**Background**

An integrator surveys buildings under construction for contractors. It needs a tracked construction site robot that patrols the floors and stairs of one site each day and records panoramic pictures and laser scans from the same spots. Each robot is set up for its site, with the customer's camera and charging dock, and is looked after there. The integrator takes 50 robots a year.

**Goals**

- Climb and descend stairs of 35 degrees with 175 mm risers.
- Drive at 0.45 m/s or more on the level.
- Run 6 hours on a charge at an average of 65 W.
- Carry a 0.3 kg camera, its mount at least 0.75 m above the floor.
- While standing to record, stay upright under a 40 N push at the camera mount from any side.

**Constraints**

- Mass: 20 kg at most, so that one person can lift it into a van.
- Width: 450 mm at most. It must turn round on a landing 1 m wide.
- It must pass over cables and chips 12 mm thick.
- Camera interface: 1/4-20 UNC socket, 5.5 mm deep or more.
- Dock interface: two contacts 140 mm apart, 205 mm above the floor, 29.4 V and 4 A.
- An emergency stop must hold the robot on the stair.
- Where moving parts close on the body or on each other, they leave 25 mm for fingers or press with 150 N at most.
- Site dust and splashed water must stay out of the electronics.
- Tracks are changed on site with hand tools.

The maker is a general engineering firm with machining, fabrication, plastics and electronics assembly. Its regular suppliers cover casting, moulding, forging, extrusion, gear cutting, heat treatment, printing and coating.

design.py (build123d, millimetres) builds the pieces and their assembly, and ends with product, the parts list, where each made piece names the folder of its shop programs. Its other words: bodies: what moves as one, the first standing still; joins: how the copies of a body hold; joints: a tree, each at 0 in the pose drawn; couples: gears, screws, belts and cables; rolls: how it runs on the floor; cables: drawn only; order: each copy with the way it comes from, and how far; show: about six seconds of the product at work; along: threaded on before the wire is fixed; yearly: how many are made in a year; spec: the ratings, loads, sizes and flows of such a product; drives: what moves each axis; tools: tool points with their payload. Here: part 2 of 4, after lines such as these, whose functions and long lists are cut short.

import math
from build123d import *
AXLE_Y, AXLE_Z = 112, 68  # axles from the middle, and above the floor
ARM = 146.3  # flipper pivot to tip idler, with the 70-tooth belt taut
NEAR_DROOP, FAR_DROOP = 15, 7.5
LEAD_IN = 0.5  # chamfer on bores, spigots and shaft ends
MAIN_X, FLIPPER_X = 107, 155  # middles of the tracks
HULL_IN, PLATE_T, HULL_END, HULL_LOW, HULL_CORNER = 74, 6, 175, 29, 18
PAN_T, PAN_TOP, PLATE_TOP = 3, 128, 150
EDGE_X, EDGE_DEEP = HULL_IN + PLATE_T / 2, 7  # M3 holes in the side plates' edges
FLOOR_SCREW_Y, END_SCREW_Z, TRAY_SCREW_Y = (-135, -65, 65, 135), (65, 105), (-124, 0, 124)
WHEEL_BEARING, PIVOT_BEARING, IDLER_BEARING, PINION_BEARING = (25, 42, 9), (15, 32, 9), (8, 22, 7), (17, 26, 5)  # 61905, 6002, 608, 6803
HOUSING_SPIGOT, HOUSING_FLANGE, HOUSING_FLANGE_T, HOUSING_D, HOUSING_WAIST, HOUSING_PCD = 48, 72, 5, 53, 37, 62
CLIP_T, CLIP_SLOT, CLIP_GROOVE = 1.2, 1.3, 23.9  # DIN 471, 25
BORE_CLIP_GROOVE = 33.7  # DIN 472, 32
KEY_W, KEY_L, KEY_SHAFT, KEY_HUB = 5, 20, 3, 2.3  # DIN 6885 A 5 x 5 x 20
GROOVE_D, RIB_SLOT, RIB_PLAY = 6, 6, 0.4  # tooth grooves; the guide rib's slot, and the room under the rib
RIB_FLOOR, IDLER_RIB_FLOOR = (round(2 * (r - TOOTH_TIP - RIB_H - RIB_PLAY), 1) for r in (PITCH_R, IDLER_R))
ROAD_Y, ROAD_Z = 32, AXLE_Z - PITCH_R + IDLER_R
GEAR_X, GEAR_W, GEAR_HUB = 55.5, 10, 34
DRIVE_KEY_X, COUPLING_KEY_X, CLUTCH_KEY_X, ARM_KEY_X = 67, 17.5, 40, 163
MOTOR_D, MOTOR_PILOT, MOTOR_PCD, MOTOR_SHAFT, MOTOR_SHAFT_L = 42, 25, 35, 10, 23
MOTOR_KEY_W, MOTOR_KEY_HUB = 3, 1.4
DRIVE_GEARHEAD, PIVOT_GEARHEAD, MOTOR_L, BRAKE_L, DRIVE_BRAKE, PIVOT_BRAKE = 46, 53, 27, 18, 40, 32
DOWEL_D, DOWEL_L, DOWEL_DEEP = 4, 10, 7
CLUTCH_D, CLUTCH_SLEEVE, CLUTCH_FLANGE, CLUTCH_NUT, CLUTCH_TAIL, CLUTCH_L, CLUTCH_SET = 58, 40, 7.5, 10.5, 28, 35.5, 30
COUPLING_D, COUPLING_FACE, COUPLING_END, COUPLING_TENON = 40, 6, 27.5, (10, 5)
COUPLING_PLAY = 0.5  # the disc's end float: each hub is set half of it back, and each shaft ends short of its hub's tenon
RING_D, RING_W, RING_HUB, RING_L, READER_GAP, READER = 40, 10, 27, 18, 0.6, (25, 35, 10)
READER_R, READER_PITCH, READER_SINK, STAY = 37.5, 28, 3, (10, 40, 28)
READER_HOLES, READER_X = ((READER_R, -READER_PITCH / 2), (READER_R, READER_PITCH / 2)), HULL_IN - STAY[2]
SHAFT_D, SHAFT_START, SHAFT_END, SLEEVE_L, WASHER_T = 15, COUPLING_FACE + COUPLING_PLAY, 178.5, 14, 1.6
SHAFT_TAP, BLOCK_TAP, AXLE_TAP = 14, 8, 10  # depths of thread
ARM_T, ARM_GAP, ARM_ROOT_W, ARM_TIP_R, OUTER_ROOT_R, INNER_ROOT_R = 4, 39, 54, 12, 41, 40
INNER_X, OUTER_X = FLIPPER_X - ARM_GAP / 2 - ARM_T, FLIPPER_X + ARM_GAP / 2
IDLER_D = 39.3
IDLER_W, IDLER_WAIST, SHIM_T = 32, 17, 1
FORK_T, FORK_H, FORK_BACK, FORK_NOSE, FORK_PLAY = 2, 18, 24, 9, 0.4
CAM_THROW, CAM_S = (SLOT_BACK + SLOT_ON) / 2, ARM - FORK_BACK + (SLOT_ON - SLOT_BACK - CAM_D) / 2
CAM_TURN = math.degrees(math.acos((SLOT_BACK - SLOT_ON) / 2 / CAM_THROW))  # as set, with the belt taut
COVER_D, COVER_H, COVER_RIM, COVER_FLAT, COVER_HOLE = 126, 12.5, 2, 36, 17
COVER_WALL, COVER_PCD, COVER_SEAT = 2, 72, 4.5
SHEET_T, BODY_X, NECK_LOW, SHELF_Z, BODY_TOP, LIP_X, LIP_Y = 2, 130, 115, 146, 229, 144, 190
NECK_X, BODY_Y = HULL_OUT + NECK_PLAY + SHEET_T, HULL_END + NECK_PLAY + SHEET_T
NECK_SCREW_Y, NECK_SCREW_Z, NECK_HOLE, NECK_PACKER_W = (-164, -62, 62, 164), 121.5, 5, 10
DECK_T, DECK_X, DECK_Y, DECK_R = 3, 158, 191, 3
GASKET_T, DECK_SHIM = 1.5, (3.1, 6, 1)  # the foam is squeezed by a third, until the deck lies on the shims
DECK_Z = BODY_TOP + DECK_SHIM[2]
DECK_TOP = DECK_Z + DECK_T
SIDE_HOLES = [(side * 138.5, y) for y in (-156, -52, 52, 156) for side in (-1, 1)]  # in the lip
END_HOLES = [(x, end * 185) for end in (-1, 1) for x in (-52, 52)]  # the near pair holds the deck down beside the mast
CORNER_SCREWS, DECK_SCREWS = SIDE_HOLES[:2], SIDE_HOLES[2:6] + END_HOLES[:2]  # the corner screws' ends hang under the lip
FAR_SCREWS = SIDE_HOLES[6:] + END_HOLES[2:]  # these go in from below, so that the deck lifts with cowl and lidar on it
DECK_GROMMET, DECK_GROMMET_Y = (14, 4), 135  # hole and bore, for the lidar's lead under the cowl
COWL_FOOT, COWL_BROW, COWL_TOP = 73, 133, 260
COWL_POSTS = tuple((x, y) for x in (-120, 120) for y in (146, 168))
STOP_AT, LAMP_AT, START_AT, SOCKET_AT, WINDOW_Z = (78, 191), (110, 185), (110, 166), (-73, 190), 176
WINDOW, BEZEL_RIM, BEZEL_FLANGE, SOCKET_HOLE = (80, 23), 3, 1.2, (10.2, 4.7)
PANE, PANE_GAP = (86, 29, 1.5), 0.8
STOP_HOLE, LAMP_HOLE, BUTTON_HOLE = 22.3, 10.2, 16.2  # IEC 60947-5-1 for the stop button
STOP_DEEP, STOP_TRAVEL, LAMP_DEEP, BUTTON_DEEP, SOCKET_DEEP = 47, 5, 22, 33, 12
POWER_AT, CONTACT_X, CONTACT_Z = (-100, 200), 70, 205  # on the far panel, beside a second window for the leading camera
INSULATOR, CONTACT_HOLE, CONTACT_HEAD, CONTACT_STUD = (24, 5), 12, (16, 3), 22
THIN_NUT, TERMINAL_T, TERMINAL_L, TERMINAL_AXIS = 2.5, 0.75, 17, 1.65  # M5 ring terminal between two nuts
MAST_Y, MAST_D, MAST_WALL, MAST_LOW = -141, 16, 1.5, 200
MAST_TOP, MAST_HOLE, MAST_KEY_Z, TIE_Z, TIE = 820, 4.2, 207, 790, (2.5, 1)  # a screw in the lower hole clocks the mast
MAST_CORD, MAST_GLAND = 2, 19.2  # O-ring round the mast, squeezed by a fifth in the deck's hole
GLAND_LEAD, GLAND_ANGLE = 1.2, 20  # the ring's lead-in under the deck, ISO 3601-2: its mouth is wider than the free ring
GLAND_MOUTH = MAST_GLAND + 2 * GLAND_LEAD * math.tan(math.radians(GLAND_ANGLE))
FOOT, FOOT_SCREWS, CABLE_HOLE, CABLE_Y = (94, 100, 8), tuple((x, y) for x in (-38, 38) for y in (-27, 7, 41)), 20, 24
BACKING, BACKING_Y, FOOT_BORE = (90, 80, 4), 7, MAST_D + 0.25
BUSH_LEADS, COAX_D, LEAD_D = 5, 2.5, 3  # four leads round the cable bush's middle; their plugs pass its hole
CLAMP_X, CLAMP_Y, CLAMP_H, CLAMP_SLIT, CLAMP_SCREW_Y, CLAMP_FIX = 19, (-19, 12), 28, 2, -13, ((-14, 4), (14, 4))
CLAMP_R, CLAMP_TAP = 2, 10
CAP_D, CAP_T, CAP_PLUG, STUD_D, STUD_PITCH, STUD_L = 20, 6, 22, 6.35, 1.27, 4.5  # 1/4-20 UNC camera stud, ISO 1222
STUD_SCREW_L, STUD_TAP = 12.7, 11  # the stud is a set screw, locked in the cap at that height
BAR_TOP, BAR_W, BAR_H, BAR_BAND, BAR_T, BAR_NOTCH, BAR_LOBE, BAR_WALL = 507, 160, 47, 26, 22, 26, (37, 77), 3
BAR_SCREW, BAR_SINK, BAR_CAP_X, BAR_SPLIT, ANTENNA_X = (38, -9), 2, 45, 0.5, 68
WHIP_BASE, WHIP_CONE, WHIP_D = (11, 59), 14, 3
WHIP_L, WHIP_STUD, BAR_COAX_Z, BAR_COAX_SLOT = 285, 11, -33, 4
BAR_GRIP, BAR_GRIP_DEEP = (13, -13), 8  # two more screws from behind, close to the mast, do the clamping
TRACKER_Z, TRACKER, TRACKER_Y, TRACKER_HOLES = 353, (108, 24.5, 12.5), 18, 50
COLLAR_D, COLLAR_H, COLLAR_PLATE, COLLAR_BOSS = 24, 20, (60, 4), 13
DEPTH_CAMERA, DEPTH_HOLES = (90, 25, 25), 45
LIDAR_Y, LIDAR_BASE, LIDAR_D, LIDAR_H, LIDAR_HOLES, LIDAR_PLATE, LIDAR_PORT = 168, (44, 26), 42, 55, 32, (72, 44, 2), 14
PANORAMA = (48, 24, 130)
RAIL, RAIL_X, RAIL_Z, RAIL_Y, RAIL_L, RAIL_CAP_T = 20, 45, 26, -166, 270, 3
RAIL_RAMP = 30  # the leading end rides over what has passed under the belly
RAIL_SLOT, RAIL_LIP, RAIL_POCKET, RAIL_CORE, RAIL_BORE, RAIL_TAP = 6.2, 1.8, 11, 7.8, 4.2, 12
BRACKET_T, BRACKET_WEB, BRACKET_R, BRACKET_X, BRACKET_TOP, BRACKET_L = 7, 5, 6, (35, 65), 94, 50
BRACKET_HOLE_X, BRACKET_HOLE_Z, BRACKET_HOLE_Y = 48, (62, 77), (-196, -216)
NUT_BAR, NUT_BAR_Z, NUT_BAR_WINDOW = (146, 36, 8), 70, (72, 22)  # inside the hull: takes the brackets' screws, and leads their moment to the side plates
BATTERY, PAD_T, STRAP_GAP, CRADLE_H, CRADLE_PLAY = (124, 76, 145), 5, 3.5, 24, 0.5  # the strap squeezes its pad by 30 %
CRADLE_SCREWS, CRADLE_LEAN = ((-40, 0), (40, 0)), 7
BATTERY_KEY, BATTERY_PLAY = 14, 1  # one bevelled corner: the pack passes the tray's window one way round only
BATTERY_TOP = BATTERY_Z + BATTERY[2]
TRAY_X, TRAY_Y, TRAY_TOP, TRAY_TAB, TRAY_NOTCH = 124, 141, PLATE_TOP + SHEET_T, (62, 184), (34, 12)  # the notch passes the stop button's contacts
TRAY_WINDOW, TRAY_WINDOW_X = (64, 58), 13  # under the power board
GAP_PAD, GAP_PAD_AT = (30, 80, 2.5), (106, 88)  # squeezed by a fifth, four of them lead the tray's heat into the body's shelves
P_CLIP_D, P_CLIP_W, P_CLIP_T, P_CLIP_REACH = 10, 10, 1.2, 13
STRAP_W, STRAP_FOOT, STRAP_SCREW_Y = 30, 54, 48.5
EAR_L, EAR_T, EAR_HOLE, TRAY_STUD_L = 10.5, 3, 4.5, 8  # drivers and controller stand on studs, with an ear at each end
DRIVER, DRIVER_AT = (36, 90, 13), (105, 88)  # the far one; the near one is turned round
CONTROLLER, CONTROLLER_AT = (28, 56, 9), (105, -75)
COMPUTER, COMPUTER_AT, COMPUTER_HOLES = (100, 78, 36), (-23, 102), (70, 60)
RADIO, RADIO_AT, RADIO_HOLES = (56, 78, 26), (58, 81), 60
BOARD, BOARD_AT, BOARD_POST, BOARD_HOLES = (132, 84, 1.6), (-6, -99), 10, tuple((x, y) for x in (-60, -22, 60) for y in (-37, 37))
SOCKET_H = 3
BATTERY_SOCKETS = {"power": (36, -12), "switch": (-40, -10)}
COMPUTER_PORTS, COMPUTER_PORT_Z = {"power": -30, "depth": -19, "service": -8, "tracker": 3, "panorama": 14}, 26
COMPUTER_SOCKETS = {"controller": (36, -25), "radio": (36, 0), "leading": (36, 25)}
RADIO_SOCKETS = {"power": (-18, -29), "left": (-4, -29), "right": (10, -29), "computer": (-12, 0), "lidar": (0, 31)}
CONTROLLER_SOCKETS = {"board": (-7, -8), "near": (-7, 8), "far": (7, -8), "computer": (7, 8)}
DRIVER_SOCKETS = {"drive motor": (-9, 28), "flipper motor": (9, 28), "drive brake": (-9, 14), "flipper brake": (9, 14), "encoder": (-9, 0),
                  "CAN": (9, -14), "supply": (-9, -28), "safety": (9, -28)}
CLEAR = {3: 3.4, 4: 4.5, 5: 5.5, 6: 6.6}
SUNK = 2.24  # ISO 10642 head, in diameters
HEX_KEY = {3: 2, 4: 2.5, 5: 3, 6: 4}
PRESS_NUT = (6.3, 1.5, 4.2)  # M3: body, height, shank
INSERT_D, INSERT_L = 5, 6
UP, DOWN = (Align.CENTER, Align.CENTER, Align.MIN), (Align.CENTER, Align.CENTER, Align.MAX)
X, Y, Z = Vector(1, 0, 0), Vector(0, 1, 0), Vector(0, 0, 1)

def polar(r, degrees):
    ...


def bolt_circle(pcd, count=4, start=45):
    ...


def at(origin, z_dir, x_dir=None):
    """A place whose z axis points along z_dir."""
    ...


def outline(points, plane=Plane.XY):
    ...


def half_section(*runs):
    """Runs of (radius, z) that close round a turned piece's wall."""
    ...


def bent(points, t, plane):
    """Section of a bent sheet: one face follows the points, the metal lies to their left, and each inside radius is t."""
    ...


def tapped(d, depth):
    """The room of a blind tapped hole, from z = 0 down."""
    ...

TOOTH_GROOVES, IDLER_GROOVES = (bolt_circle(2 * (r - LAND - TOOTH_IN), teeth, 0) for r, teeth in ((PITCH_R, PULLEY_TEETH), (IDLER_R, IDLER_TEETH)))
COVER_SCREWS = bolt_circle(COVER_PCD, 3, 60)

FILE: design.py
def idler_profile():
    """Outside and bore as (radius, z), about the track's middle."""
    c, r, end, seat = LEAD_IN, IDLER_D / 2, IDLER_W / 2, IDLER_BEARING[1] / 2 - 0.045
    half = [(IDLER_WAIST / 2, end - IDLER_BEARING[2]), (seat, end - IDLER_BEARING[2]), (seat, end - c), (seat + c, end)]
    return [(r, -end), (r, end)], [(x, -z) for x, z in half[::-1]] + half


def make_tip_idler():
    outside, bore = idler_profile()
    with BuildPart() as idler:
        revolve(half_section(outside, bore[::-1]), Axis.Z)
        with BuildSketch():
            Circle(IDLER_D)
            Circle(IDLER_RIB_FLOOR / 2, mode=Mode.SUBTRACT)
        extrude(amount=RIB_SLOT / 2, both=True, mode=Mode.SUBTRACT)
        with Locations(*IDLER_GROOVES):
            Hole(GROOVE_D / 2)
    return idler.part


AXLE_SPAN = (0.5 - ARM_GAP / 2 - ARM_T, ARM_GAP / 2 - FORK_T)


def idler_axle_profile():
    c, r = 0.3, IDLER_BEARING[0] / 2 - 0.005
    return [(r - c, AXLE_SPAN[0]), (r, AXLE_SPAN[0] + c), (r, AXLE_SPAN[1] - c), (r - c, AXLE_SPAN[1])]


def make_idler_axle():
    with BuildPart() as axle:
        revolve(half_section([(0, AXLE_SPAN[0])], idler_axle_profile(), [(0, AXLE_SPAN[1])]), Axis.Z)
        with Locations((0, 0, AXLE_SPAN[1])):
            add(tapped(5, AXLE_TAP), mode=Mode.SUBTRACT)
    return axle.part


def make_hub_cover():
    def dome(inset):
        rim, crown = COVER_D / 2 - inset, COVER_H - inset
        with BuildSketch(Plane.XZ) as sketch:
            with BuildLine():
                Polyline((COVER_FLAT / 2, crown), (0, crown), (0, 0), (rim, 0), (rim, COVER_RIM - 0.8 * inset))
                TangentArc((COVER_FLAT / 2, crown), (rim, COVER_RIM - 0.8 * inset), tangent=(1, 0))
            make_face()
        return sketch.sketch

    with BuildPart() as cover:
        revolve(dome(0), Axis.Z)
        revolve(dome(COVER_WALL), Axis.Z, mode=Mode.SUBTRACT)
        with Locations(*COVER_SCREWS):
            Cylinder(5, COVER_H - 3.2, align=UP)
        with Locations(*[(x, y, COVER_H) for x, y in COVER_SCREWS]):
            CounterBoreHole(CLEAR[3] / 2, 3.2, COVER_H - COVER_SEAT)
        with Locations((0, 0, COVER_H)):
            CounterSinkHole(COVER_HOLE / 2, COVER_HOLE / 2 + 0.8, counter_sink_angle=90)
    return cover.part


# ================================================================ body, deck and cowl
def make_body_side():
    """The right one; the left one is the same, turned round."""
    face = [(NECK_X, NECK_LOW), (NECK_X, SHELF_Z), (BODY_X, SHELF_Z), (BODY_X, BODY_TOP - SHEET_T), (LIP_X, BODY_TOP - SHEET_T)]
    with BuildPart() as side:
        extrude(bent(face, SHEET_T, Plane.XZ), amount=BODY_Y - SHEET_T, both=True)
        with Locations((LIP_X, 0, BODY_TOP)):  # the lip runs on round the corners, under the gasket
            Box(LIP_X - BODY_X - SHEET_T, 2 * LIP_Y, SHEET_T, align=(Align.MAX, Align.CENTER, Align.MAX))
        with Locations(*[at((NECK_X, y, NECK_SCREW_Z), X) for y in NECK_SCREW_Y]):
            Hole(NECK_HOLE / 2, SHEET_T)
        with Locations(*[(x, y, BODY_TOP) for x, y in SIDE_HOLES if x > 0]):
            Hole(PRESS_NUT[2] / 2, SHEET_T)
    return side.part


def end_panel():
    """The near wall, with a neck that laps the hull, a lip for the gasket, and the depth camera's window."""
    half = [(NECK_X, NECK_LOW), (NECK_X, SHELF_Z), (BODY_X, SHELF_Z), (BODY_X, BODY_TOP)]
    with BuildPart() as panel:
        extrude(bent([(SHEET_T - BODY_Y, NECK_LOW), (SHEET_T - BODY_Y, BODY_TOP), (-LIP_Y, BODY_TOP)], SHEET_T, Plane.YZ), amount=BODY_X, both=True)
        with BuildSketch(Plane.XZ) as front:
            Polygon(*half, *[(-x, z) for x, z in half[::-1]], align=None)
            fillet(front.vertices().filter_by_position(Axis.Y, SHELF_Z - 1, SHELF_Z + 1), SHEET_T)
        extrude(amount=LIP_Y, mode=Mode.INTERSECT)
        with Locations((0, -LIP_Y, BODY_TOP)):  # meets the sides' lips, and is welded to them
            Box(2 * (BODY_X + SHEET_T), LIP_Y - BODY_Y - SHEET_T, SHEET_T, align=(Align.CENTER, Align.MIN, Align.MAX))
        with Locations(*[(x, y, BODY_TOP) for x, y in END_HOLES if y < 0]):
            Hole(PRESS_NUT[2] / 2, SHEET_T)
        with BuildSketch(Plane.XZ.offset(BODY_Y)):
            with Locations((0, WINDOW_Z)):
                SlotOverall(*WINDOW)
        extrude(amount=-SHEET_T, mode=Mode.SUBTRACT)
    return panel.part


def make_near_panel():
    with BuildPart() as panel:
        add(end_panel())
        with BuildSketch(Plane.XZ.offset(BODY_Y)):
            for place, d in ((STOP_AT, STOP_HOLE), (LAMP_AT, LAMP_HOLE), (START_AT, BUTTON_HOLE)):
                with Locations(place):
                    Circle(d / 2)
            with Locations(SOCKET_AT):
                SlotOverall(*SOCKET_HOLE)
        extrude(amount=-SHEET_T, mode=Mode.SUBTRACT)
    return panel.part


def make_far_panel():
    """Drawn at the near end, and placed turned round."""
    with BuildPart() as panel:
        add(end_panel())
        with BuildSketch(Plane.XZ.offset(BODY_Y)):
            with Locations((-POWER_AT[0], POWER_AT[1])):
                Circle(BUTTON_HOLE / 2)
            with Locations((-CONTACT_X, CONTACT_Z), (CONTACT_X, CONTACT_Z)):
                Circle(CONTACT_HOLE / 2)
        extrude(amount=-SHEET_T, mode=Mode.SUBTRACT)
    return panel.part


def make_deck_gasket():
    with BuildPart() as gasket:
        with BuildSketch():
            RectangleRounded(2 * LIP_X - 1, 2 * LIP_Y - 1, 10)
            RectangleRounded(2 * BODY_X, 2 * BODY_Y, 4, mode=Mode.SUBTRACT)
        extrude(amount=GASKET_T)
        with Locations(*SIDE_HOLES, *END_HOLES):
            Hole(DECK_SHIM[1] / 2)
    return gasket.part


def make_deck_blank(stock=0):
    with BuildPart() as deck:
        with BuildSketch():
            RectangleRounded(2 * DECK_X, 2 * DECK_Y, DECK_R)
        extrude(amount=DECK_T)
        with Locations((0, DECK_GROMMET_Y)):
            Hole(DECK_GROMMET[0] / 2)
        with Locations((0, MAST_Y)):
            Hole(MAST_GLAND / 2 - stock)
            with Locations((0, CABLE_Y)):
                Hole(CABLE_HOLE / 2)
            with Locations(*FOOT_SCREWS):
                Hole(CLEAR[4] / 2)
        with Locations(*COWL_POSTS):
            Hole(3 / 2)
        with Locations(*FAR_SCREWS):
            Hole(PRESS_NUT[2] / 2)
        with Locations(*[(x, y, DECK_T) for x, y in CORNER_SCREWS + DECK_SCREWS]):
            CounterSinkHole(CLEAR[3] / 2, SUNK * 3 / 2, counter_sink_angle=90)
    return deck.part


def make_deck():
    """The mast's O-ring goes into its bore from below."""
    with BuildPart() as deck:
        add(make_deck_blank())
        with Locations((0, MAST_Y)):
            Cone(GLAND_MOUTH / 2, MAST_GLAND / 2, GLAND_LEAD, align=UP, mode=Mode.SUBTRACT)
    return deck.part


COWL_H, COWL_SEAM = COWL_TOP - DECK_TOP, 0.3  # the seam lies between slope and cheek
COWL_SLOPE = math.atan2(COWL_H, COWL_BROW - COWL_FOOT)
COWL_TOE, COWL_CHEEK = SHEET_T * math.cos(COWL_SLOPE), COWL_H - 2 * SHEET_T - 1  # heights of the slope's cut edge, and of the cheeks beside their bends


def on_slope(z):
    return COWL_FOOT + z / math.tan(COWL_SLOPE)


def make_cowl():
    """z = 0 stands on the deck. The slope, the far face and both cheeks fold down from the top."""
    t, high, toe, relief = SHEET_T, COWL_H, COWL_TOE, COWL_CHEEK
    brow, flat = COWL_BROW + 2 * t * math.tan(COWL_SLOPE / 2), DECK_X - 2 * t
    with BuildPart() as cowl:
        extrude(bent([(DECK_Y, 0), (DECK_Y, high), (COWL_BROW, high), (on_slope(toe), toe)], t, Plane.YZ), amount=flat, both=True)
        extrude(bent([(on_slope(high - t), high - t), (on_slope(toe), toe)], t, Plane.YZ), amount=DECK_X - t - COWL_SEAM, both=True)
        extrude(bent([(DECK_X, 0), (DECK_X, high), (-DECK_X, high), (-DECK_X, 0)], t, Plane.XZ.offset(-brow)), amount=DECK_Y - 2 * t - brow, dir=Y)
        cheek = [(on_slope(toe), 0), (DECK_Y, 0), (DECK_Y, relief), (on_slope(relief), relief), (on_slope(toe), toe)]
        for x in (-DECK_X, DECK_X - t):
            extrude(outline(cheek, Plane.YZ.offset(x)), amount=t, dir=X)
        with Locations(*[(x, y, high) for x, y in (*COWL_POSTS, (-LIDAR_HOLES / 2, LIDAR_Y), (LIDAR_HOLES / 2, LIDAR_Y))]):
            Hole(CLEAR[3] / 2, t)
        with Locations((0, LIDAR_Y, high)):
            Hole(LIDAR_PORT / 2, t)
    return cowl.part


def make_lidar_plate():
    with BuildPart() as plate:
        with BuildSketch():
            RectangleRounded(*LIDAR_PLATE[:2], 4)
        extrude(amount=LIDAR_PLATE[2])
        Hole(LIDAR_PORT / 2)
        with GridLocations(LIDAR_HOLES, 0, 2, 1):
            Hole(CLEAR[3] / 2)
    return plate.part


def make_window_bezel():
    """z = 0 is the panel's front."""
    long, high = WINDOW
    with BuildPart() as bezel:
        with BuildSketch(Plane.XY.offset(-SHEET_T)):
            SlotOverall(long + 8, high + 8)
        extrude(amount=-BEZEL_FLANGE)
        with BuildSketch(Plane.XY.offset(-SHEET_T)):
            SlotOverall(long - 0.4, high - 0.4)
        extrude(amount=SHEET_T + 0.8)
        chamfer(bezel.faces().sort_by(Axis.Z)[-1].edges(), LEAD_IN)
        with BuildSketch():
            SlotOverall(long - 2 * BEZEL_RIM, high - 2 * BEZEL_RIM)
        extrude(amount=high, both=True, mode=Mode.SUBTRACT)
    return bezel.part


def make_window_pane():
    with BuildPart() as pane:
        with BuildSketch():
            SlotOverall(*PANE[:2])
        extrude(amount=PANE[2])
    return pane.part


def make_contact_insulator():
    """One on each face of the far panel; their collars meet in its hole."""
    with BuildPart() as bush:
        Cylinder(INSULATOR[0] / 2, INSULATOR[1], align=UP)
        chamfer(bush.faces().sort_by(Axis.Z)[-1].edges(), 1)
        Cylinder(CONTACT_HOLE / 2 - 0.2, SHEET_T / 2 - 0.1, align=DOWN)
        Hole(CLEAR[5] / 2)
    return bush.part


def contact_profile():
    (d, high), c = CONTACT_HEAD, LEAD_IN
    return [(2.5 - c, -CONTACT_STUD), (2.5, c - CONTACT_STUD), (2.5, 0), (d / 2, 0), (d / 2, high - 1), (d / 2 - 1, high)]


def make_charging_contact():
    with BuildPart() as contact:
        revolve(half_section([(0, -CONTACT_STUD)], contact_profile(), [(0, CONTACT_HEAD[1])]), Axis.Z)
    return contact.part


# ================================================================ battery and electronics
def battery_outline(play=0):
    with BuildSketch() as sketch:
        Rectangle(BATTERY[0] + 2 * play, BATTERY[1] + 2 * play)
        chamfer(sketch.vertices().sort_by_distance(BATTERY)[0], BATTERY_KEY)
        fillet(sketch.vertices(), 4)
    return sketch.sketch


def make_battery_tray():
    """Its walls lean out: the rim catches a pack that is 2.5 off centre."""
    t, lean = SHEET_T, math.tan(math.radians(CRADLE_LEAN))
    x, y = (size / 2 + CRADLE_PLAY + t - lean * (t + PAD_T) for size in BATTERY[:2])
    trough = lambda half: [(-half - lean * CRADLE_H, CRADLE_H), (-half, 0), (half, 0), (half + lean * CRADLE_H, CRADLE_H)]
    with BuildPart() as tray:
        extrude(bent(trough(y), t, Plane.YZ), amount=x - 2 * t, both=True)
        extrude(bent(trough(x), t, Plane.XZ), amount=y - 2 * t, both=True)
        with Locations(*CRADLE_SCREWS):
            Hole(PRESS_NUT[2] / 2)
    return tray.part


def make_battery_pad():
    with BuildPart() as pad:
        with BuildSketch():
            RectangleRounded(BATTERY[0] - 4, BATTERY[1] - 4, 4)
        extrude(amount=PAD_T)
        with Locations(*CRADLE_SCREWS):
            Hole(5)
    return pad.part


def make_strap_pad():
    with BuildPart() as pad:
        with BuildSketch():
            RectangleRounded(STRAP_W, BATTERY[1] - 6, 2)
        extrude(amount=PAD_T)
    return pad.part


def make_battery_strap():
    """z = 0 stands on the electronics tray."""
    y, top = BATTERY[1] / 2 + CRADLE_PLAY, BATTERY_TOP + STRAP_GAP - TRAY_TOP
    with BuildPart() as strap:
        extrude(bent([(-STRAP_FOOT, 0), (-y, 0), (-y, top), (y, top), (y, 0), (STRAP_FOOT, 0)], SHEET_T, Plane.YZ), amount=STRAP_W / 2, both=True)
        with GridLocations(0, 2 * STRAP_SCREW_Y, 1, 2):
            Hole(CLEAR[3] / 2)
    return strap.part


CAMERA_BACK = SHEET_T + BEZEL_FLANGE + PANE[2] + PANE_GAP + DEPTH_CAMERA[2] - BODY_Y
BOX_SCREWS = [*[(COMPUTER_AT[0] + x * COMPUTER_HOLES[0] / 2, COMPUTER_AT[1] + y * COMPUTER_HOLES[1] / 2) for x in (-1, 1) for y in (-1, 1)],
              *[(RADIO_AT[0], RADIO_AT[1] + y * RADIO_HOLES / 2) for y in (-1, 1)]]
TRAY_STUDS = [(side * x, side * (y + end * (size[1] / 2 - EAR_HOLE)))
              for side, (x, y), size in ((1, DRIVER_AT, DRIVER), (-1, DRIVER_AT, DRIVER), (1, CONTROLLER_AT, CONTROLLER)) for end in (-1, 1)]
TRAY_SCREWS = [(side * EDGE_X, y) for side in (-1, 1) for y in TRAY_SCREW_Y]
BOARD_POSTS = [(BOARD_AT[0] + x, BOARD_AT[1] + y) for x, y in BOARD_HOLES]


def make_electronics_tray():
    """z = 0 lies on the side plates, with a wing over each shelf and a tab for each depth camera. The motors' leads come up past its ends,
    and are plugged in from above; it lifts straight out."""
    tab = TRAY_TAB[1] - PLATE_TOP
    with BuildPart() as tray:
        with BuildSketch():
            RectangleRounded(2 * TRAY_X, 2 * TRAY_Y, 4)
            add(battery_outline(BATTERY_PLAY), mode=Mode.SUBTRACT)
            with Locations((STOP_AT[0], -TRAY_Y)):
                RectangleRounded(TRAY_NOTCH[0], 2 * TRAY_NOTCH[1], 2, mode=Mode.SUBTRACT)
            with Locations((TRAY_WINDOW_X, BOARD_AT[1])):
                RectangleRounded(*TRAY_WINDOW, 6, mode=Mode.SUBTRACT)
        extrude(amount=SHEET_T)
        extrude(bent([(CAMERA_BACK, tab), (CAMERA_BACK, 0), (-TRAY_Y, 0)], SHEET_T, Plane.YZ), amount=TRAY_TAB[0] / 2, both=True)
        extrude(bent([(TRAY_Y, 0), (-CAMERA_BACK, 0), (-CAMERA_BACK, tab)], SHEET_T, Plane.YZ), amount=TRAY_TAB[0] / 2, both=True)
        with Locations(*TRAY_SCREWS, *BOX_SCREWS):
            Hole(CLEAR[3] / 2)
        with Locations(*TRAY_STUDS):
            Hole(3 / 2)
        with Locations(*BOARD_POSTS, (0, -STRAP_SCREW_Y), (0, STRAP_SCREW_Y)):
            Hole(PRESS_NUT[2] / 2)
        with Locations(*[at((side * DEPTH_HOLES / 2, end * CAMERA_BACK, WINDOW_Z - PLATE_TOP), Y * -end) for side in (-1, 1) for end in (-1, 1)]):
            Hole(CLEAR[3] / 2, SHEET_T)
    return tray.part


def make_power_board():
    with BuildPart() as board:
        with BuildSketch():
            Rectangle(*BOARD[:2])
        extrude(amount=BOARD[2])
        with Locations(*BOARD_HOLES):
            Hole(3.2 / 2)
    return board.part


# ================================================================ mast
def make_mast():
    with BuildPart() as mast:
        Cylinder(MAST_D / 2, MAST_TOP - MAST_LOW, align=UP)
        Hole(MAST_D / 2 - MAST_WALL)
        with Locations(at((0, MAST_D / 2, TRACKER_Z - MAST_LOW), Y)):
            Hole(MAST_HOLE / 2)
        with Locations(at((0, MAST_D / 2, MAST_KEY_Z - MAST_LOW), Y)):
            Hole(MAST_HOLE / 2, MAST_D / 2)
    return mast.part


def make_mast_foot():
    with BuildPart() as foot:
        with BuildSketch():
            RectangleRounded(*FOOT[:2], 3)
        extrude(amount=FOOT[2])
        with Locations((0, 0, FOOT[2])):
            CounterSinkHole(FOOT_BORE / 2, FOOT_BORE / 2 + LEAD_IN, counter_sink_angle=90)
        with Locations((0, CABLE_Y)):
            Hole(CABLE_HOLE / 2)
        with Locations(*FOOT_SCREWS):
            Hole(4 / 2)
    return foot.part


def make_backing_plate():
    with BuildPart() as plate:
        with BuildSketch():
            with Locations((0, BACKING_Y)):
                RectangleRounded(*BACKING[:2], 6)
        extrude(amount=BACKING[2])
        Hole(MAST_D / 2 + 0.5)
        with Locations((0, CABLE_Y)):
            Hole(CABLE_HOLE / 2)
        with Locations(*FOOT_SCREWS):
            Hole(CLEAR[4] / 2)
        with Locations(*[(x, y, BACKING[2]) for x, y in CLAMP_FIX]):
            CounterSinkHole(CLEAR[4] / 2, SUNK * 4 / 2, counter_sink_angle=90)
    return plate.part


CLAMP_TOP = DECK_Z - BACKING[2]
CLAMP_SOCKET = CLAMP_TOP - MAST_LOW


def make_mast_clamp():
    """z = 0 bears on the backing plate; the mast stands on a ledge, one screw clocks it, and another draws the slit shut."""
    with BuildPart() as clamp:
        with BuildSketch():
            with Locations((0, sum(CLAMP_Y) / 2)):
                RectangleRounded(2 * CLAMP_X, CLAMP_Y[1] - CLAMP_Y[0], CLAMP_R)
        extrude(amount=-CLAMP_H)
        CounterBoreHole(MAST_D / 2 - MAST_WALL, MAST_D / 2, CLAMP_SOCKET)
        with Locations(*CLAMP_FIX):
            add(tapped(4, CLAMP_TAP), mode=Mode.SUBTRACT)
        with Locations(at((0, CLAMP_SCREW_Y, -CLAMP_H / 2), X)):
            Cylinder(CLEAR[5] / 2, CLAMP_X, align=UP, mode=Mode.SUBTRACT)
            Cylinder(5 / 2, CLAMP_X, align=DOWN, mode=Mode.SUBTRACT)
        with Locations(at((0, CLAMP_Y[1], MAST_KEY_Z - CLAMP_TOP), Y)):
            Hole(4 / 2, CLAMP_Y[1])
        Box(CLAMP_SLIT, -CLAMP_Y[0], CLAMP_H, align=(Align.CENTER, Align.MAX, Align.MAX), mode=Mode.SUBTRACT)
    return clamp.part


def cap_profile():
    c, plug = LEAD_IN, MAST_D / 2 - MAST_WALL - 0.1
    return [(plug - c, -CAP_PLUG), (plug, c - CAP_PLUG), (plug, 0), (CAP_D / 2, 0), (CAP_D / 2, CAP_T - c), (CAP_D / 2 - c, CAP_T)]

def make_mast_cap():
    with BuildPart() as cap:
        revolve(half_section([(0, -CAP_PLUG)], cap_profile(), [(0, CAP_T)]), Axis.Z)
        with Locations((0, 0, CAP_T)):
            add(tapped(STUD_D, STUD_TAP), mode=Mode.SUBTRACT)
    return cap.part


def make_antenna_bar():
    """z = 0 is its top. The lobes are open below, for the antennas' nuts and leads."""
    half = [(BAR_NOTCH, -BAR_BAND), (BAR_LOBE[0], -BAR_H), (BAR_LOBE[1], -BAR_H), (BAR_W / 2, -BAR_BAND / 2), (BAR_W / 2, 0)]
    with BuildPart() as bar:
        with BuildSketch(Plane.XZ) as front:
            Polygon(*half, *[(-x, z) for x, z in half[::-1]], align=None)
            fillet(front.vertices(), 2)
        extrude(amount=BAR_T / 2, both=True)
        with Locations((0, -BAR_SPLIT, 0)):  # the cap's place
            Box(2 * BAR_CAP_X + 1, BAR_T, BAR_BAND + 0.5, align=(Align.CENTER, Align.MIN, Align.MAX), mode=Mode.SUBTRACT)
        Hole(MAST_D / 2)
        for side in (-1, 1):
            room = [(BAR_LOBE[0] + BAR_WALL, -BAR_H), (BAR_LOBE[1] - 2, -BAR_H), (BAR_LOBE[1], -BAR_WALL), (BAR_CAP_X + BAR_WALL, -BAR_WALL),
                    (BAR_CAP_X + BAR_WALL, -BAR_BAND - BAR_WALL), (BAR_LOBE[0] - 2 * BAR_WALL + 1, -BAR_BAND - BAR_WALL)]
            extrude(outline([(side * x, z) for x, z in room], Plane.XZ), amount=BAR_T / 2 - BAR_WALL, both=True, mode=Mode.SUBTRACT)
            with BuildSketch(Plane.YZ.offset(side * BAR_NOTCH)):  # open below: a lead is laid in with its plug on
                with Locations((0, -BAR_H)):
                    SlotCenterToCenter(2 * (BAR_H + BAR_COAX_Z), BAR_COAX_SLOT, rotation=90)
            extrude(amount=side * (BAR_LOBE[0] - BAR_NOTCH + 2 * BAR_WALL), mode=Mode.SUBTRACT)
            with Locations((side * ANTENNA_X, 0, 0)):
                Hole(6.5 / 2, BAR_WALL)  # SMA bulkhead
            with Locations(at((side * BAR_SCREW[0], -BAR_T / 2, BAR_SCREW[1]), -Y)):
                CounterBoreHole(CLEAR[4] / 2, 4.1, BAR_SINK)
            with Locations(at((side * BAR_GRIP[0], -BAR_SPLIT, BAR_GRIP[1]), Y)):
                Hole(INSERT_D / 2, BAR_GRIP_DEEP)
    return bar.part


def make_antenna_bar_cap():
    with BuildPart() as cap:
        with Locations((0, BAR_SPLIT, 0)):
            Box(2 * BAR_CAP_X, BAR_T / 2 - BAR_SPLIT, BAR_BAND, align=(Align.CENTER, Align.MIN, Align.MAX))
        Hole(MAST_D / 2)
        with Locations(*[at((side * BAR_SCREW[0], 0, BAR_SCREW[1]), Y) for side in (-1, 1)]):
            Hole(INSERT_D / 2)
        with Locations(*[at((side * BAR_GRIP[0], BAR_T / 2, BAR_GRIP[1]), Y) for side in (-1, 1)]):
            CounterBoreHole(CLEAR[4] / 2, 4.1, BAR_SINK)
    return cap.part


def half_collar(side):
    with BuildSketch() as sketch:
        Circle(COLLAR_D / 2)
        with Locations((0, side * (BAR_SPLIT - COLLAR_D / 2))):
            Rectangle(2 * COLLAR_D, COLLAR_D, mode=Mode.SUBTRACT)
    return sketch.sketch


def make_camera_collar():
    """A saddle that carries the tracking camera behind the mast. One screw through cap and tube clamps it, and fixes its height and aim."""
    wide, thick = COLLAR_PLATE
    with BuildPart() as collar:
        with BuildSketch():
            add(half_collar(1))
            Rectangle(MAST_D - 4, TRACKER_Y, align=(Align.CENTER, Align.MIN))
            with Locations((0, TRACKER_Y - thick / 2)):
                Rectangle(wide, thick)
        extrude(amount=COLLAR_H / 2, both=True)
        Hole(MAST_D / 2)
        with Locations(at((0, TRACKER_Y, 0), Y)):
            CounterBoreHole(MAST_HOLE / 2, INSERT_D / 2, INSERT_L)
        with Locations(*[at((side * TRACKER_HOLES / 2, TRACKER_Y, 0), Y) for side in (-1, 1)]):
            Hole(CLEAR[3] / 2, thick)
    return collar.part


def make_collar_cap():
    with BuildPart() as cap:
        extrude(half_collar(-1), amount=COLLAR_H / 2, both=True)
        with Locations(at((0, -COLLAR_BOSS, 0), -Y)):
            Cylinder(INSERT_D, COLLAR_BOSS - MAST_D / 4, align=DOWN)
            Hole(CLEAR[4] / 2)
        Hole(MAST_D / 2)
    return cap.part


# ================================================================ rails
def rail_section():
    """Corners of the 20 x 20 profile with its four slots."""
    side, slot, pocket, core, lip = RAIL / 2, RAIL_SLOT / 2, RAIL_POCKET / 2, RAIL_CORE / 2, RAIL / 2 - RAIL_LIP
    half = [(side, side - 1), (side, slot), (lip, slot), (lip, pocket), (pocket + 1.1, pocket), (core, core - 1.1)]
    face = [(x, -y) for x, y in half] + half[::-1]
    return [(x * c - y * s, x * s + y * c) for c, s in ((1, 0), (0, 1), (-1, 0), (0, -1)) for x, y in face]


def make_rail():
    with BuildPart() as rail:
        extrude(outline(rail_section()), amount=RAIL_L)
        extrude(outline([(RAIL / 2, 0), (-RAIL / 2, 0), (-RAIL / 2, RAIL / math.tan(math.radians(RAIL_RAMP)))], Plane.YZ), amount=RAIL, both=True, mode=Mode.SUBTRACT)
        with Locations((0, 0, RAIL_L)):
            CounterBoreHole(RAIL_BORE / 2, 5 / 2, RAIL_TAP)  # tapped M5 for the end cap
    return rail.part


def make_rail_cap():
    with BuildPart() as cap:
        with BuildSketch():
            RectangleRounded(RAIL, RAIL, 1.5)
        extrude(amount=RAIL_CAP_T)
        chamfer(cap.faces().sort_by(Axis.Z)[-1].edges(), LEAD_IN)
        with GridLocations(RAIL - RAIL_LIP - 1, 0, 2, 1):  # pegs in two slots keep it square
            Box(RAIL_LIP, RAIL_SLOT - 0.4, 3, align=DOWN)
        Hole(CLEAR[5] / 2)
    return cap.part


BRACKET_LOW = RAIL_Z + RAIL / 2


def make_right_bracket():
    """A wedge, pocketed to leave one flange on the hull, one on the rail, and a gusset on the outer side."""
    t, (inner, outer), toe = BRACKET_T, BRACKET_X, -HULL_END - BRACKET_L
    wedge = [(-HULL_END, BRACKET_LOW), (-HULL_END, BRACKET_TOP), (toe, BRACKET_TOP - BRACKET_L), (toe, BRACKET_LOW)]
    with BuildPart() as bracket:
        extrude(outline(wedge, Plane.YZ.offset(inner)), amount=outer - inner, dir=X)
        with BuildSketch(Plane.YZ.offset(inner)):
            with Locations((-HULL_END - t, BRACKET_LOW + t)):
                RectangleRounded(2 * BRACKET_L, 2 * BRACKET_L, BRACKET_R, align=(Align.MAX, Align.MIN))
        extrude(amount=outer - inner - BRACKET_WEB, mode=Mode.SUBTRACT)
        with Locations(*[at((BRACKET_HOLE_X, -HULL_END, z), Y) for z in BRACKET_HOLE_Z]):
            Hole(CLEAR[5] / 2, t)
        with Locations(*[(RAIL_X, y, BRACKET_LOW + t) for y in BRACKET_HOLE_Y]):
            Hole(CLEAR[5] / 2, t)
    return bracket.part


def make_left_bracket():
    with BuildPart() as bracket:
        add(mirror(make_right_bracket(), Plane.YZ, mode=Mode.PRIVATE))
    return bracket.part


NUT_BAR_TAPS = [(side * BRACKET_HOLE_X, z - NUT_BAR_Z) for side in (-1, 1) for z in BRACKET_HOLE_Z]


def make_nut_bar():
    with BuildPart() as bar:
        with BuildSketch():
            RectangleRounded(*NUT_BAR[:2], 4)
            RectangleRounded(*NUT_BAR_WINDOW, 6, mode=Mode.SUBTRACT)
        extrude(amount=NUT_BAR[2])
        with Locations(*NUT_BAR_TAPS):
            Hole(5 / 2)
    return bar.part


# ================================================================ standard parts
def shank(d, length):
    return [(d / 2, 0), (d / 2, 0.12 * d - length), (0.38 * d, -length), (0, -length)]


def hexagon(across_flats, z):
    with BuildSketch(Plane.XY.offset(z)) as sketch:
        RegularPolygon(across_flats / 2, 6, major_radius=False)
    return sketch.sketch


def make_cap_screw(d, length):
    """ISO 4762."""
    head = {3: 5.5, 4: 7, 5: 8.5}[d] / 2
    with BuildPart() as screw:
        revolve(half_section([(0, d), (0.9 * head, d), (head, 0.9 * d), (head, 0)], shank(d, length)), Axis.Z)
        extrude(hexagon(HEX_KEY[d + 1], d), amount=-0.55 * d, mode=Mode.SUBTRACT)
    return screw.part


def make_button_screw(d, length):
    """ISO 7380."""
    head, high = {3: 5.7, 4: 7.6, 5: 9.5, 6: 10.5}[d] / 2, 0.55 * d
    with BuildPart() as screw:
        with BuildSketch(Plane.XZ):
            with BuildLine():
                Polyline((head, 0.15 * high), (head, 0), *shank(d, length), (0, high), (0.45 * head, high))
                ThreePointArc((0.45 * head, high), (0.77 * head, 0.67 * high), (head, 0.15 * high))
            make_face()
        revolve(axis=Axis.Z)
        extrude(hexagon(HEX_KEY[d], high), amount=-0.35 * d, mode=Mode.SUBTRACT)
    return screw.part


def make_sunk_screw(d, length):
    """ISO 10642."""
    with BuildPart() as screw:
        revolve(half_section([(0, 0), (SUNK * d / 2, 0), (d / 2, (1 - SUNK) * d / 2)], shank(d, length)[1:]), Axis.Z)
        extrude(hexagon(HEX_KEY[d], 0), amount=-0.44 * d, mode=Mode.SUBTRACT)
    return screw.part


def make_set_screw(d, length):
    """ISO 4026."""
    with BuildPart() as screw:
        revolve(half_section([(0, 0)], shank(d, length)), Axis.Z)
        extrude(hexagon(d / 2, 0), amount=-0.45 * d, mode=Mode.SUBTRACT)
    return screw.part


def make_nut(d, across_flats, high):
    with BuildPart() as nut:
        extrude(hexagon(across_flats, 0), amount=high)
        Hole(d / 2)
    return nut.part


def make_ring(bore, outside, high):
    """Washers, sleeves, bushes, shims and bearing rings."""
    with BuildPart() as ring:
        Cylinder(outside / 2, high, align=UP)
        Hole(bore / 2)
    return ring.part


def make_inner_ring(bore, outside, wide):
    return make_ring(bore, bore + 0.32 * (outside - bore), wide)


def make_outer_ring(bore, outside, wide):
    return make_ring(bore + 0.32 * (outside - bore) + 0.6, outside, wide)


def make_wheel_outer_ring():
    """Its seals lie a little below the faces."""
    with BuildPart() as ring:
        add(make_outer_ring(*WHEEL_BEARING))
        with Locations(at((0, 0, 0), -Z), at((0, 0, WHEEL_BEARING[2]), Z)):
            Hole(HOUSING_WAIST / 2, 0.5)
    return ring.part


def make_insert():
    with BuildPart() as insert:
        Cylinder(INSERT_D / 2, INSERT_L, align=DOWN)
        Hole(4 / 2)
    return insert.part


def make_seal(shaft, outside, wide):
    """DIN 3760, its air side on z = 0."""
    r, room = shaft / 2, (outside - shaft) / 2
    section = [(0.93, 0), (1, 0.1), (1, 1), (0.74, 1), (0.74, 0.28), (0.3, 0.28), (0.3, 0.9), (0.2, 0.9), (0, 0.68), (0.18, 0.28), (0.18, 0)]
    with BuildPart() as seal:
        revolve(half_section([(r + a * room, b * wide) for a, b in section]), Axis.Z)
    return seal.part


def make_circlip(groove, thick, band, lug, gap):
    """DIN 471."""
    inner = groove / 2
    with BuildPart() as ring:
        with BuildSketch():
            with Locations((0, 0.2 * band)):
                Circle(inner + 0.8 * band)
            with Locations((0, -0.6 * inner)):
                Rectangle(gap + 2 * lug, inner, align=(Align.CENTER, Align.MAX))
            Circle(inner + lug, mode=Mode.INTERSECT)
            Circle(inner, mode=Mode.SUBTRACT)
            Rectangle(gap, 2 * inner, align=(Align.CENTER, Align.MAX), mode=Mode.SUBTRACT)
            with Locations(*[polar(inner + lug / 2, side * math.degrees((gap + lug) / (groove + lug)) - 90) for side in (-1, 1)]):
                Circle(lug / 4.4, mode=Mode.SUBTRACT)
        extrude(amount=thick)
    return ring.part


def make_bore_circlip():
    """DIN 472, 32."""
    outer, ears = BORE_CLIP_GROOVE / 2, [polar(14, side * 25 - 90) for side in (-1, 1)]
    with BuildPart() as ring:
        with BuildSketch():
            Circle(outer)
            with Locations((0, -0.6)):
                Circle(outer - 2.6, mode=Mode.SUBTRACT)
            with Locations(*ears):
                Circle(2.5)
                Circle(1.25, mode=Mode.SUBTRACT)
            Rectangle(6.6, 2 * outer, align=(Align.CENTER, Align.MAX), mode=Mode.SUBTRACT)
        extrude(amount=CLIP_T)
    return ring.part


def make_key():
    with BuildPart() as key:
        with BuildSketch():
            SlotOverall(KEY_L, KEY_W)
        extrude(amount=KEY_W)
    return key.part


def make_dowel():
    with BuildPart() as pin:
        Cylinder(DOWEL_D / 2, DOWEL_L, align=UP)
        chamfer(pin.edges().filter_by(GeomType.CIRCLE), 0.4)
    return pin.part


def make_press_nut():
    body, high, stem = PRESS_NUT
    with BuildPart() as nut:
        Cylinder(body / 2, high, align=UP)
        Cylinder(stem / 2, 0.9, align=DOWN)
        Hole(3 / 2)
    return nut.part


def make_stud():
    """Self-clinching, its head flush with the sheet's underside."""
    with BuildPart() as stud:
        Cylinder(3 / 2, TRAY_STUD_L, align=UP)
        chamfer(stud.faces().sort_by(Axis.Z)[-1].edges(), 0.36)
    return stud.part


COWL_POST_L = COWL_TOP - SHEET_T - DECK_TOP


def make_cowl_post():
    with BuildPart() as post:
        extrude(hexagon(5.5, 0), amount=COWL_POST_L)
        Cylinder(3 / 2, 6, align=DOWN)
        with Locations((0, 0, COWL_POST_L)):
            Hole(3 / 2, 8)
    return post.part


def make_cable_bush(d, length, leads):
    """Slit, to go over leads that have their plugs; it grips each one, given as (x, y, diameter)."""
    with BuildPart() as bush:
        Cylinder(d / 2 + 1.5, 1.5, align=UP)
        Cylinder(d / 2, length, align=DOWN)
        for x, y, lead_d in leads:
            with Locations((x, y)):
                Hole(lead_d / 2)
    return bush.part


def make_grommet(hole, bore, panel):
    with BuildPart() as grommet:
        with Locations((0, 0, 1), (0, 0, -panel - 1)):
            Cylinder(hole / 2 + 2, 2)
        fillet(grommet.edges(), 0.8)
        Cylinder(hole / 2, panel, align=DOWN)
        Hole(bore / 2)
    return grommet.part


def make_p_clip():
    """The bundle runs along y; the screw goes through both legs, at the origin."""
    r = P_CLIP_D / 2 + P_CLIP_T
    with BuildPart() as clip:
        with BuildSketch(Plane.XZ):
            with Locations((-5, 0)):
                Rectangle(P_CLIP_REACH + 5, 2 * P_CLIP_T, align=(Align.MIN, Align.MIN))
            with Locations((P_CLIP_REACH, r)):
                Circle(r)
                Circle(P_CLIP_D / 2, mode=Mode.SUBTRACT)
        extrude(amount=P_CLIP_W / 2, both=True)
        Hole(CLEAR[3] / 2)
    return clip.part


TIED_Y = (MAST_D + LEAD_D) / 2 + 0.1


def make_cable_tie():
    """Round the mast and the lead behind it."""
    wide, thick = TIE
    with BuildPart() as tie:
        with BuildSketch():
            Circle(MAST_D / 2 + thick)
            with Locations((0, TIED_Y)):
                Circle(LEAD_D / 2 + thick + 0.1)
            with Locations((-MAST_D / 2, 0)):
                Rectangle(4, 4, align=(Align.MAX, Align.CENTER))
        extrude(amount=wide / 2, both=True)
        Hole(MAST_D / 2)
        with Locations((0, TIED_Y)):
            Hole(LEAD_D / 2 + 0.2)
    return tie.part


def make_gap_pad():
    with BuildPart() as pad:
        Box(*GAP_PAD, align=UP)
    return pad.part


def make_ring_terminal():
    with BuildPart() as terminal:
        with BuildSketch():
            Circle(8 / 2)
            Rectangle(8, 2.8, align=(Align.MIN, Align.CENTER))
        extrude(amount=TERMINAL_T)
        Hole(5.3 / 2)
        with Locations(at((TERMINAL_L, 0, TERMINAL_AXIS), X)):
            Cylinder(4.3 / 2, 10, align=DOWN)
    return terminal.part


def make_o_ring():
    with BuildPart() as ring:
        Torus((MAST_D + MAST_CORD) / 2, MAST_CORD / 2)
    return ring.part


def make_slot_nut():
    """Its shoulders bear on z = 0, under the slot's lips."""
    half = [(2.9, 1), (2.9, 0), (5, 0), (5, -1.6), (3.2, -3.4)]
    with BuildPart() as nut:
        extrude(outline(half + [(-x, z) for x, z in half[::-1]], Plane.XZ), amount=5, both=True)
        Hole(5 / 2)
    return nut.part


# ================================================================ bought units
def make_gearhead(length):
    with BuildPart() as head:
        Cylinder(MOTOR_D / 2, length, align=DOWN)
        chamfer(head.edges().filter_by(GeomType.CIRCLE), LEAD_IN)
        Cylinder(MOTOR_PILOT / 2, 2, align=UP)
        with Locations(*bolt_circle(MOTOR_PCD)):
            Hole(4 / 2, 8)
        with Locations((0, 0, 2)):
            Hole(MOTOR_SHAFT / 2 + 0.1, 12)
    return head.part


def make_flat_motor():
    """Stator plate with the Hall sensors, and the can round the outer rotor."""
    with BuildPart() as motor:
        Cylinder(MOTOR_D / 2 + 0.4, 5, align=DOWN)
        Cylinder(MOTOR_D / 2, MOTOR_L, align=DOWN)
        with Locations((0, 0, -8)):
            with PolarLocations(MOTOR_D / 2, 12, 15):
                Box(1.2, 4, MOTOR_L - 12, align=DOWN, mode=Mode.SUBTRACT)
    return motor.part


def make_brake(d):
    with BuildPart() as brake:
        Cylinder(d / 2 - 4, 5, align=DOWN)
        with Locations((0, 0, -5)):
            Cylinder(d / 2, BRAKE_L - 5, align=DOWN)
        with PolarLocations(d / 2 - 2.5, 3):
            Cylinder(2.2, 5, align=DOWN)
        chamfer(brake.faces().sort_by(Axis.Z)[0].edges(), 1)
    return brake.part


def make_motor_shaft():
    """The gearhead's output, with the 3 x 3 key that comes with it."""
    with BuildPart() as shaft:
        with Locations((0, 0, -10)):
            Cylinder(MOTOR_SHAFT / 2, MOTOR_SHAFT_L + 10, align=UP)
        chamfer(shaft.faces().sort_by(Axis.Z)[-1].edges(), LEAD_IN)
        with BuildSketch(Plane.YZ):
            with Locations((0, MOTOR_SHAFT_L - 9)):
                SlotOverall(16, MOTOR_KEY_W, rotation=90)
        extrude(amount=MOTOR_SHAFT / 2 + 1.2)
    return shaft.part


def make_clutch_hub():
    """z = 0 is the lining that the gear lies on."""
    with BuildPart() as hub:
        Cylinder(CLUTCH_D / 2, CLUTCH_FLANGE, align=UP)
        Cylinder(CLUTCH_SLEEVE / 2, GEAR_W + CLUTCH_NUT + 1, align=DOWN)
        Cylinder(CLUTCH_TAIL / 2, CLUTCH_L, align=DOWN)
        Hole(SHAFT_D / 2 + 0.01)
        Box(SHAFT_D / 2 + KEY_HUB, KEY_W, 2 * CLUTCH_L, align=(Align.MIN, Align.CENTER, Align.CENTER), mode=Mode.SUBTRACT)
        with Locations(at((0, 0, -CLUTCH_SET), -X)):
            Cylinder(4 / 2, CLUTCH_SLEEVE, align=UP, mode=Mode.SUBTRACT)
    return hub.part


def make_clutch_nut():
    """Second lining, pressure plate, disc spring and slotted nut, as the maker keeps them together."""
    r = CLUTCH_D / 2
    with BuildPart() as nut:
        revolve(half_section([(CLUTCH_SLEEVE / 2, 0), (r, 0), (r, -4), (r - 1, -4), (r - 1, -5), (r - 5, -6), (r - 1.5, -6), (r - 1.5, -CLUTCH_NUT), (CLUTCH_SLEEVE / 2, -CLUTCH_NUT)]), Axis.Z)
        with Locations((0, 0, -6)):
            with PolarLocations(r - 1.5, 4):
                Box(4, 5, CLUTCH_NUT, align=DOWN, mode=Mode.SUBTRACT)
    return nut.part


def make_coupling_hub():
    """z = 0 is the coupling's middle. With the tenon at 45 degrees to the keyway, both flippers of a pair stand in line."""
    wide, high = COUPLING_TENON
    with BuildPart() as hub:
        with Locations((0, 0, COUPLING_FACE - high)):
            Box(COUPLING_D, wide, high, rotation=(0, 0, 45), align=UP)
        with Locations((0, 0, COUPLING_FACE)):
            Box(COUPLING_D, COUPLING_D, COUPLING_END - COUPLING_FACE, align=UP)
            Cylinder(SHAFT_D / 2 + 0.01, COUPLING_END, align=UP, mode=Mode.SUBTRACT)
            Box(SHAFT_D / 2 + KEY_HUB, KEY_W, COUPLING_END, align=(Align.MIN, Align.CENTER, Align.MIN), mode=Mode.SUBTRACT)
        Cylinder(COUPLING_D / 2, COUPLING_END, align=UP, mode=Mode.INTERSECT)
        with Locations(at((0, 0, COUPLING_KEY_X), -X)):
            Cylinder(4 / 2, COUPLING_D, align=UP, mode=Mode.SUBTRACT)
    return hub.part


def make_coupling_disc():
    wide, high = COUPLING_TENON
    with BuildPart() as disc:
        Cylinder(COUPLING_D / 2, 2 * COUPLING_FACE - COUPLING_PLAY)
        for side in (-1, 1):
            with Locations((0, 0, side * COUPLING_FACE)):
                Box(2 * COUPLING_D, wide, 2 * high, rotation=(0, 0, side * 45), mode=Mode.SUBTRACT)
    return disc.part


RING_SET = (RING_W + RING_L) / 2


def make_encoder_ring():
    with BuildPart() as ring:
        Cylinder(RING_D / 2, RING_W, align=UP)
        Cylinder(RING_HUB / 2, RING_L, align=UP)
        Hole(SHAFT_D / 2 + 0.01)
        with Locations(at((0, 0, RING_SET), -X)):
            Cylinder(4 / 2, RING_HUB, align=UP, mode=Mode.SUBTRACT)
    return ring.part


def make_encoder_reader():
    with BuildPart() as reader:
        with Locations((RING_D / 2 + READER_GAP, 0, 0)):
            Box(*READER, align=(Align.MIN, Align.CENTER, Align.MIN))
        fillet(reader.edges().filter_by(Axis.Z), 1.5)
        with Locations(*[(x, y, READER[2]) for x, y in READER_HOLES]):
            CounterBoreHole(CLEAR[3] / 2, 2.9, READER_SINK)
    return reader.part


def case(size, sockets, plan=None):
    """A box on z = 0 with keyed sockets on top; rounded, if it has no other plan."""
    with BuildPart() as box:
        with BuildSketch():
            add(plan) if plan else RectangleRounded(*size[:2], 4)
        extrude(amount=size[2])
        with Locations(*[(x, y, size[2]) for x, y in sockets.values()]):
            Box(10, 8, SOCKET_H, align=UP)
    return box.part


def eared_case(size, sockets):
    wide, long, high = size
    with BuildPart() as box:
        with BuildSketch():
            RectangleRounded(wide, long, 4)
        extrude(amount=EAR_T)
        add(case((wide, long - 2 * EAR_L, high), sockets))
        with GridLocations(0, long - 2 * EAR_HOLE, 1, 2):
            Hole(CLEAR[3] / 2)
    return box.part


def make_battery():
    return case(BATTERY, BATTERY_SOCKETS, battery_outline())


def make_computer():
    with BuildPart() as computer:
        add(case(COMPUTER, COMPUTER_SOCKETS))
        with Locations((-10, 0, COMPUTER[2])):
            with GridLocations(7, 0, 10, 1):  # cooling fins
                Box(4, COMPUTER[1], 5, align=DOWN, mode=Mode.SUBTRACT)
        with Locations(*[at((-COMPUTER[0] / 2, y, COMPUTER_PORT_Z), -X) for y in COMPUTER_PORTS.values()]):
            Box(10, 7, SOCKET_H, align=UP)
        with GridLocations(*COMPUTER_HOLES, 2, 2):
            Cylinder(3 / 2, 6, align=UP, mode=Mode.SUBTRACT)
    return computer.part


def make_radio():
    with BuildPart() as radio:
        add(case(RADIO, RADIO_SOCKETS))
        with GridLocations(0, RADIO_HOLES, 1, 2):
            Cylinder(3 / 2, 6, align=UP, mode=Mode.SUBTRACT)
    return radio.part


def make_controller():
    return eared_case(CONTROLLER, CONTROLLER_SOCKETS)


def make_motor_driver():
    return eared_case(DRIVER, DRIVER_SOCKETS)


def make_lidar():
    side, high = LIDAR_BASE
    r = LIDAR_D / 2
    with BuildPart() as lidar:
        with BuildSketch():
            RectangleRounded(side, side, 9)
        extrude(amount=high)
        revolve(half_section([(0, high), (r, high), (r, high + 2), (r - 1.5, high + 2), (r - 0.5, high + 14), (r, high + 14), (r, high + 17),
                              (r - 0.7, high + 17), (r - 0.7, LIDAR_H), (0, LIDAR_H)]), Axis.Z)
        fillet(lidar.faces().sort_by(Axis.Z)[-1].edges(), 4)
        with GridLocations(LIDAR_HOLES, 0, 2, 1):
            Cylinder(3 / 2, 6, align=UP, mode=Mode.SUBTRACT)
    return lidar.part


def bar_camera(size, corner, holes, lenses):
    """Its back, with two M3 holes, lies on z = 0."""
    with BuildPart() as camera:
        with BuildSketch():
            RectangleRounded(*size[:2], corner)
        extrude(amount=size[2])
        with GridLocations(holes, 0, 2, 1):
            Cylinder(3 / 2, 5, align=UP, mode=Mode.SUBTRACT)
        with Locations(*[(x, 0, size[2]) for x in lenses]):
            Hole(4.5, 1)
    return camera.part


def make_depth_camera():
    return bar_camera(DEPTH_CAMERA, 12, DEPTH_HOLES, (-29, -14, 7, 29))


def make_tracking_camera():
    return bar_camera(TRACKER, 3, TRACKER_HOLES, (-32, 32))


def make_panoramic_camera():
    wide, thick, high = PANORAMA
    with BuildPart() as camera:
        with BuildSketch(Plane.XZ) as front:
            Rectangle(wide, high, align=(Align.CENTER, Align.MIN))
            fillet(front.vertices().group_by(Axis.Y)[-1], wide / 2 - 4)
        extrude(amount=thick / 2, both=True)
        fillet(camera.edges().filter_by(lambda e: abs(e.center().Y) > thick / 2 - 0.1 and e.center().Z > 1), 4)
        with Locations((0, -2, high - wide / 2), (0, 2, high - wide / 2)):  # two fisheye lenses
            Sphere(16)
        Cylinder(STUD_D / 2, STUD_L + 1, align=UP, mode=Mode.SUBTRACT)
    return camera.part


def make_antenna():
    (d, high), r = WHIP_BASE, WHIP_D / 2
    with BuildPart() as antenna:
        revolve(half_section([(0, -WHIP_STUD), (STUD_D / 2, -WHIP_STUD), (STUD_D / 2, 0), (d / 2, 0), (d / 2, high), (d / 2 - 2, high + 2), (r, high + WHIP_CONE),
                              (r, WHIP_L - 8), (r + 1, WHIP_L - 7), (r + 1, WHIP_L), (0, WHIP_L)]), Axis.Z)
    return antenna.part


def make_stop_body():
    """Panel parts: z = 0 is the panel's front."""
    with BuildPart() as body:
        Cylinder(29.5 / 2, 11, align=UP)
        fillet(body.edges().group_by(Axis.Z)[-1], 1.2)
        Cylinder(22 / 2, 13, align=DOWN)
        with Locations((0, 0, 11)):
            Hole(9.2, STOP_TRAVEL + 1)
    return body.part


def make_stop_nut():
    with BuildPart() as nut:
        with Locations((0, 0, -SHEET_T)):
            Cylinder(29 / 2, 6, align=DOWN)
            with PolarLocations(29 / 2, 12):
                Hole(1.45)
        Hole(22 / 2)
    return nut.part


def make_stop_head():
    with BuildPart() as head:
        with Locations((0, 0, 20)):
            Cylinder(40 / 2, 19, align=UP)
        fillet(head.edges().group_by(Axis.Z)[-1], 9.5)
        fillet(head.edges().group_by(Axis.Z)[0], 1.5)
        with Locations((0, 0, 10.2)):
            Cylinder(9, 12, align=UP)
    return head.part


def make_stop_contacts():
    with BuildPart() as contacts:
        with Locations((0, 0, -13)):
            Box(29.5, 29.5, 6, align=DOWN)
            with GridLocations(10, 0, 2, 1):
                Box(9.7, 38, STOP_DEEP - 13, align=DOWN)
    return contacts.part


def make_lamp():
    with BuildPart() as lamp:
        Cylinder(12 / 2, 3, align=UP)
        fillet(lamp.edges().group_by(Axis.Z)[-1], 2)
        Cylinder(10 / 2, LAMP_DEEP, align=DOWN)
    return lamp.part


def make_push_button():
    with BuildPart() as button:
        Cylinder(18 / 2, 2, align=UP)
        chamfer(button.edges().group_by(Axis.Z)[-1], 0.8)
        Cylinder(16 / 2, 15, align=DOWN)
        Cylinder(14 / 2, BUTTON_DEEP, align=DOWN)
        with Locations((0, 0, 2)):
            Hole(12.2 / 2, 2)
    return button.part


def make_button_cap():
    with BuildPart() as cap:
        Cylinder(12 / 2, 2.3, align=UP)
    return cap.part


def make_service_socket():
    long, high = SOCKET_HOLE
    with BuildPart() as socket:
        with BuildSketch():
            SlotOverall(long + 2, high + 2)
        extrude(amount=1)
        with BuildSketch():
            SlotOverall(long - 0.2, high - 0.2)
        extrude(amount=-SOCKET_DEEP)
        for side in (-1, 1):  # barbs
            extrude(outline([(side * 2, -SHEET_T), (side * (high / 2 + 0.35), -SHEET_T), (side * 2, -SHEET_T - 3)], Plane.YZ), amount=2, both=True)
        with BuildSketch(Plane.XY.offset(1)):
            SlotOverall(8.4, 2.6)  # USB-C mouth
        extrude(amount=-7, mode=Mode.SUBTRACT)
    return socket.part


# ================================================================ places
def up(z, turn=0):
    return Pos(0, 0, z) * Rot(0, 0, turn)


def down(z):
    return Pos(0, 0, z) * Rot(180, 0, 0)


def spread(frames, points, place=Pos()):
    """The same place at each point of each frame."""
    return [frame * Pos(*point) * place for frame in frames for point in points]


# The left half is the right half turned round. Corners: 1 near right and 2 far left are driven, 3 far right and 4 near left idle.
HALVES = (Pos(), Rot(0, 0, 180))
PLATES = [half * at((HULL_IN, 0, 0), X) for half in HALVES]
AXLES = [half * at((0, end * AXLE_Y, AXLE_Z), X) for end in (-1, 1) for half in HALVES]  # z points outward
DRIVEN, IDLE = AXLES[:2], AXLES[2:]
ARMS = [axle * Rot(0, 0, turn) for axle, turn in zip(AXLES, (180 + NEAR_DROOP, 180 + FAR_DROOP, -FAR_DROOP, -NEAR_DROOP))]  # x along the arm
PIVOTS = ARMS[2:]
BLOCKS = [arm * (up if k < 2 else down)(FLIPPER_X) for k, arm in enumerate(ARMS)]  # y points to the lower run
TIPS = [arm * Pos(ARM, 0, FLIPPER_X) for arm in ARMS]
CAMS = [arm * Pos(CAM_S, 0) * up(INNER_X + ARM_T, -CAM_TURN if k < 2 else CAM_TURN) for k, arm in enumerate(ARMS)]  # the lobe swings through the upper side
ROADS = [plate * Pos(end * ROAD_Y, ROAD_Z, MAIN_X - HULL_IN) for plate in PLATES for end in (-1, 1)]
ROLLERS, CARRIERS = TIPS + ROADS, [plate * up(PLATE_T) for plate in PLATES]
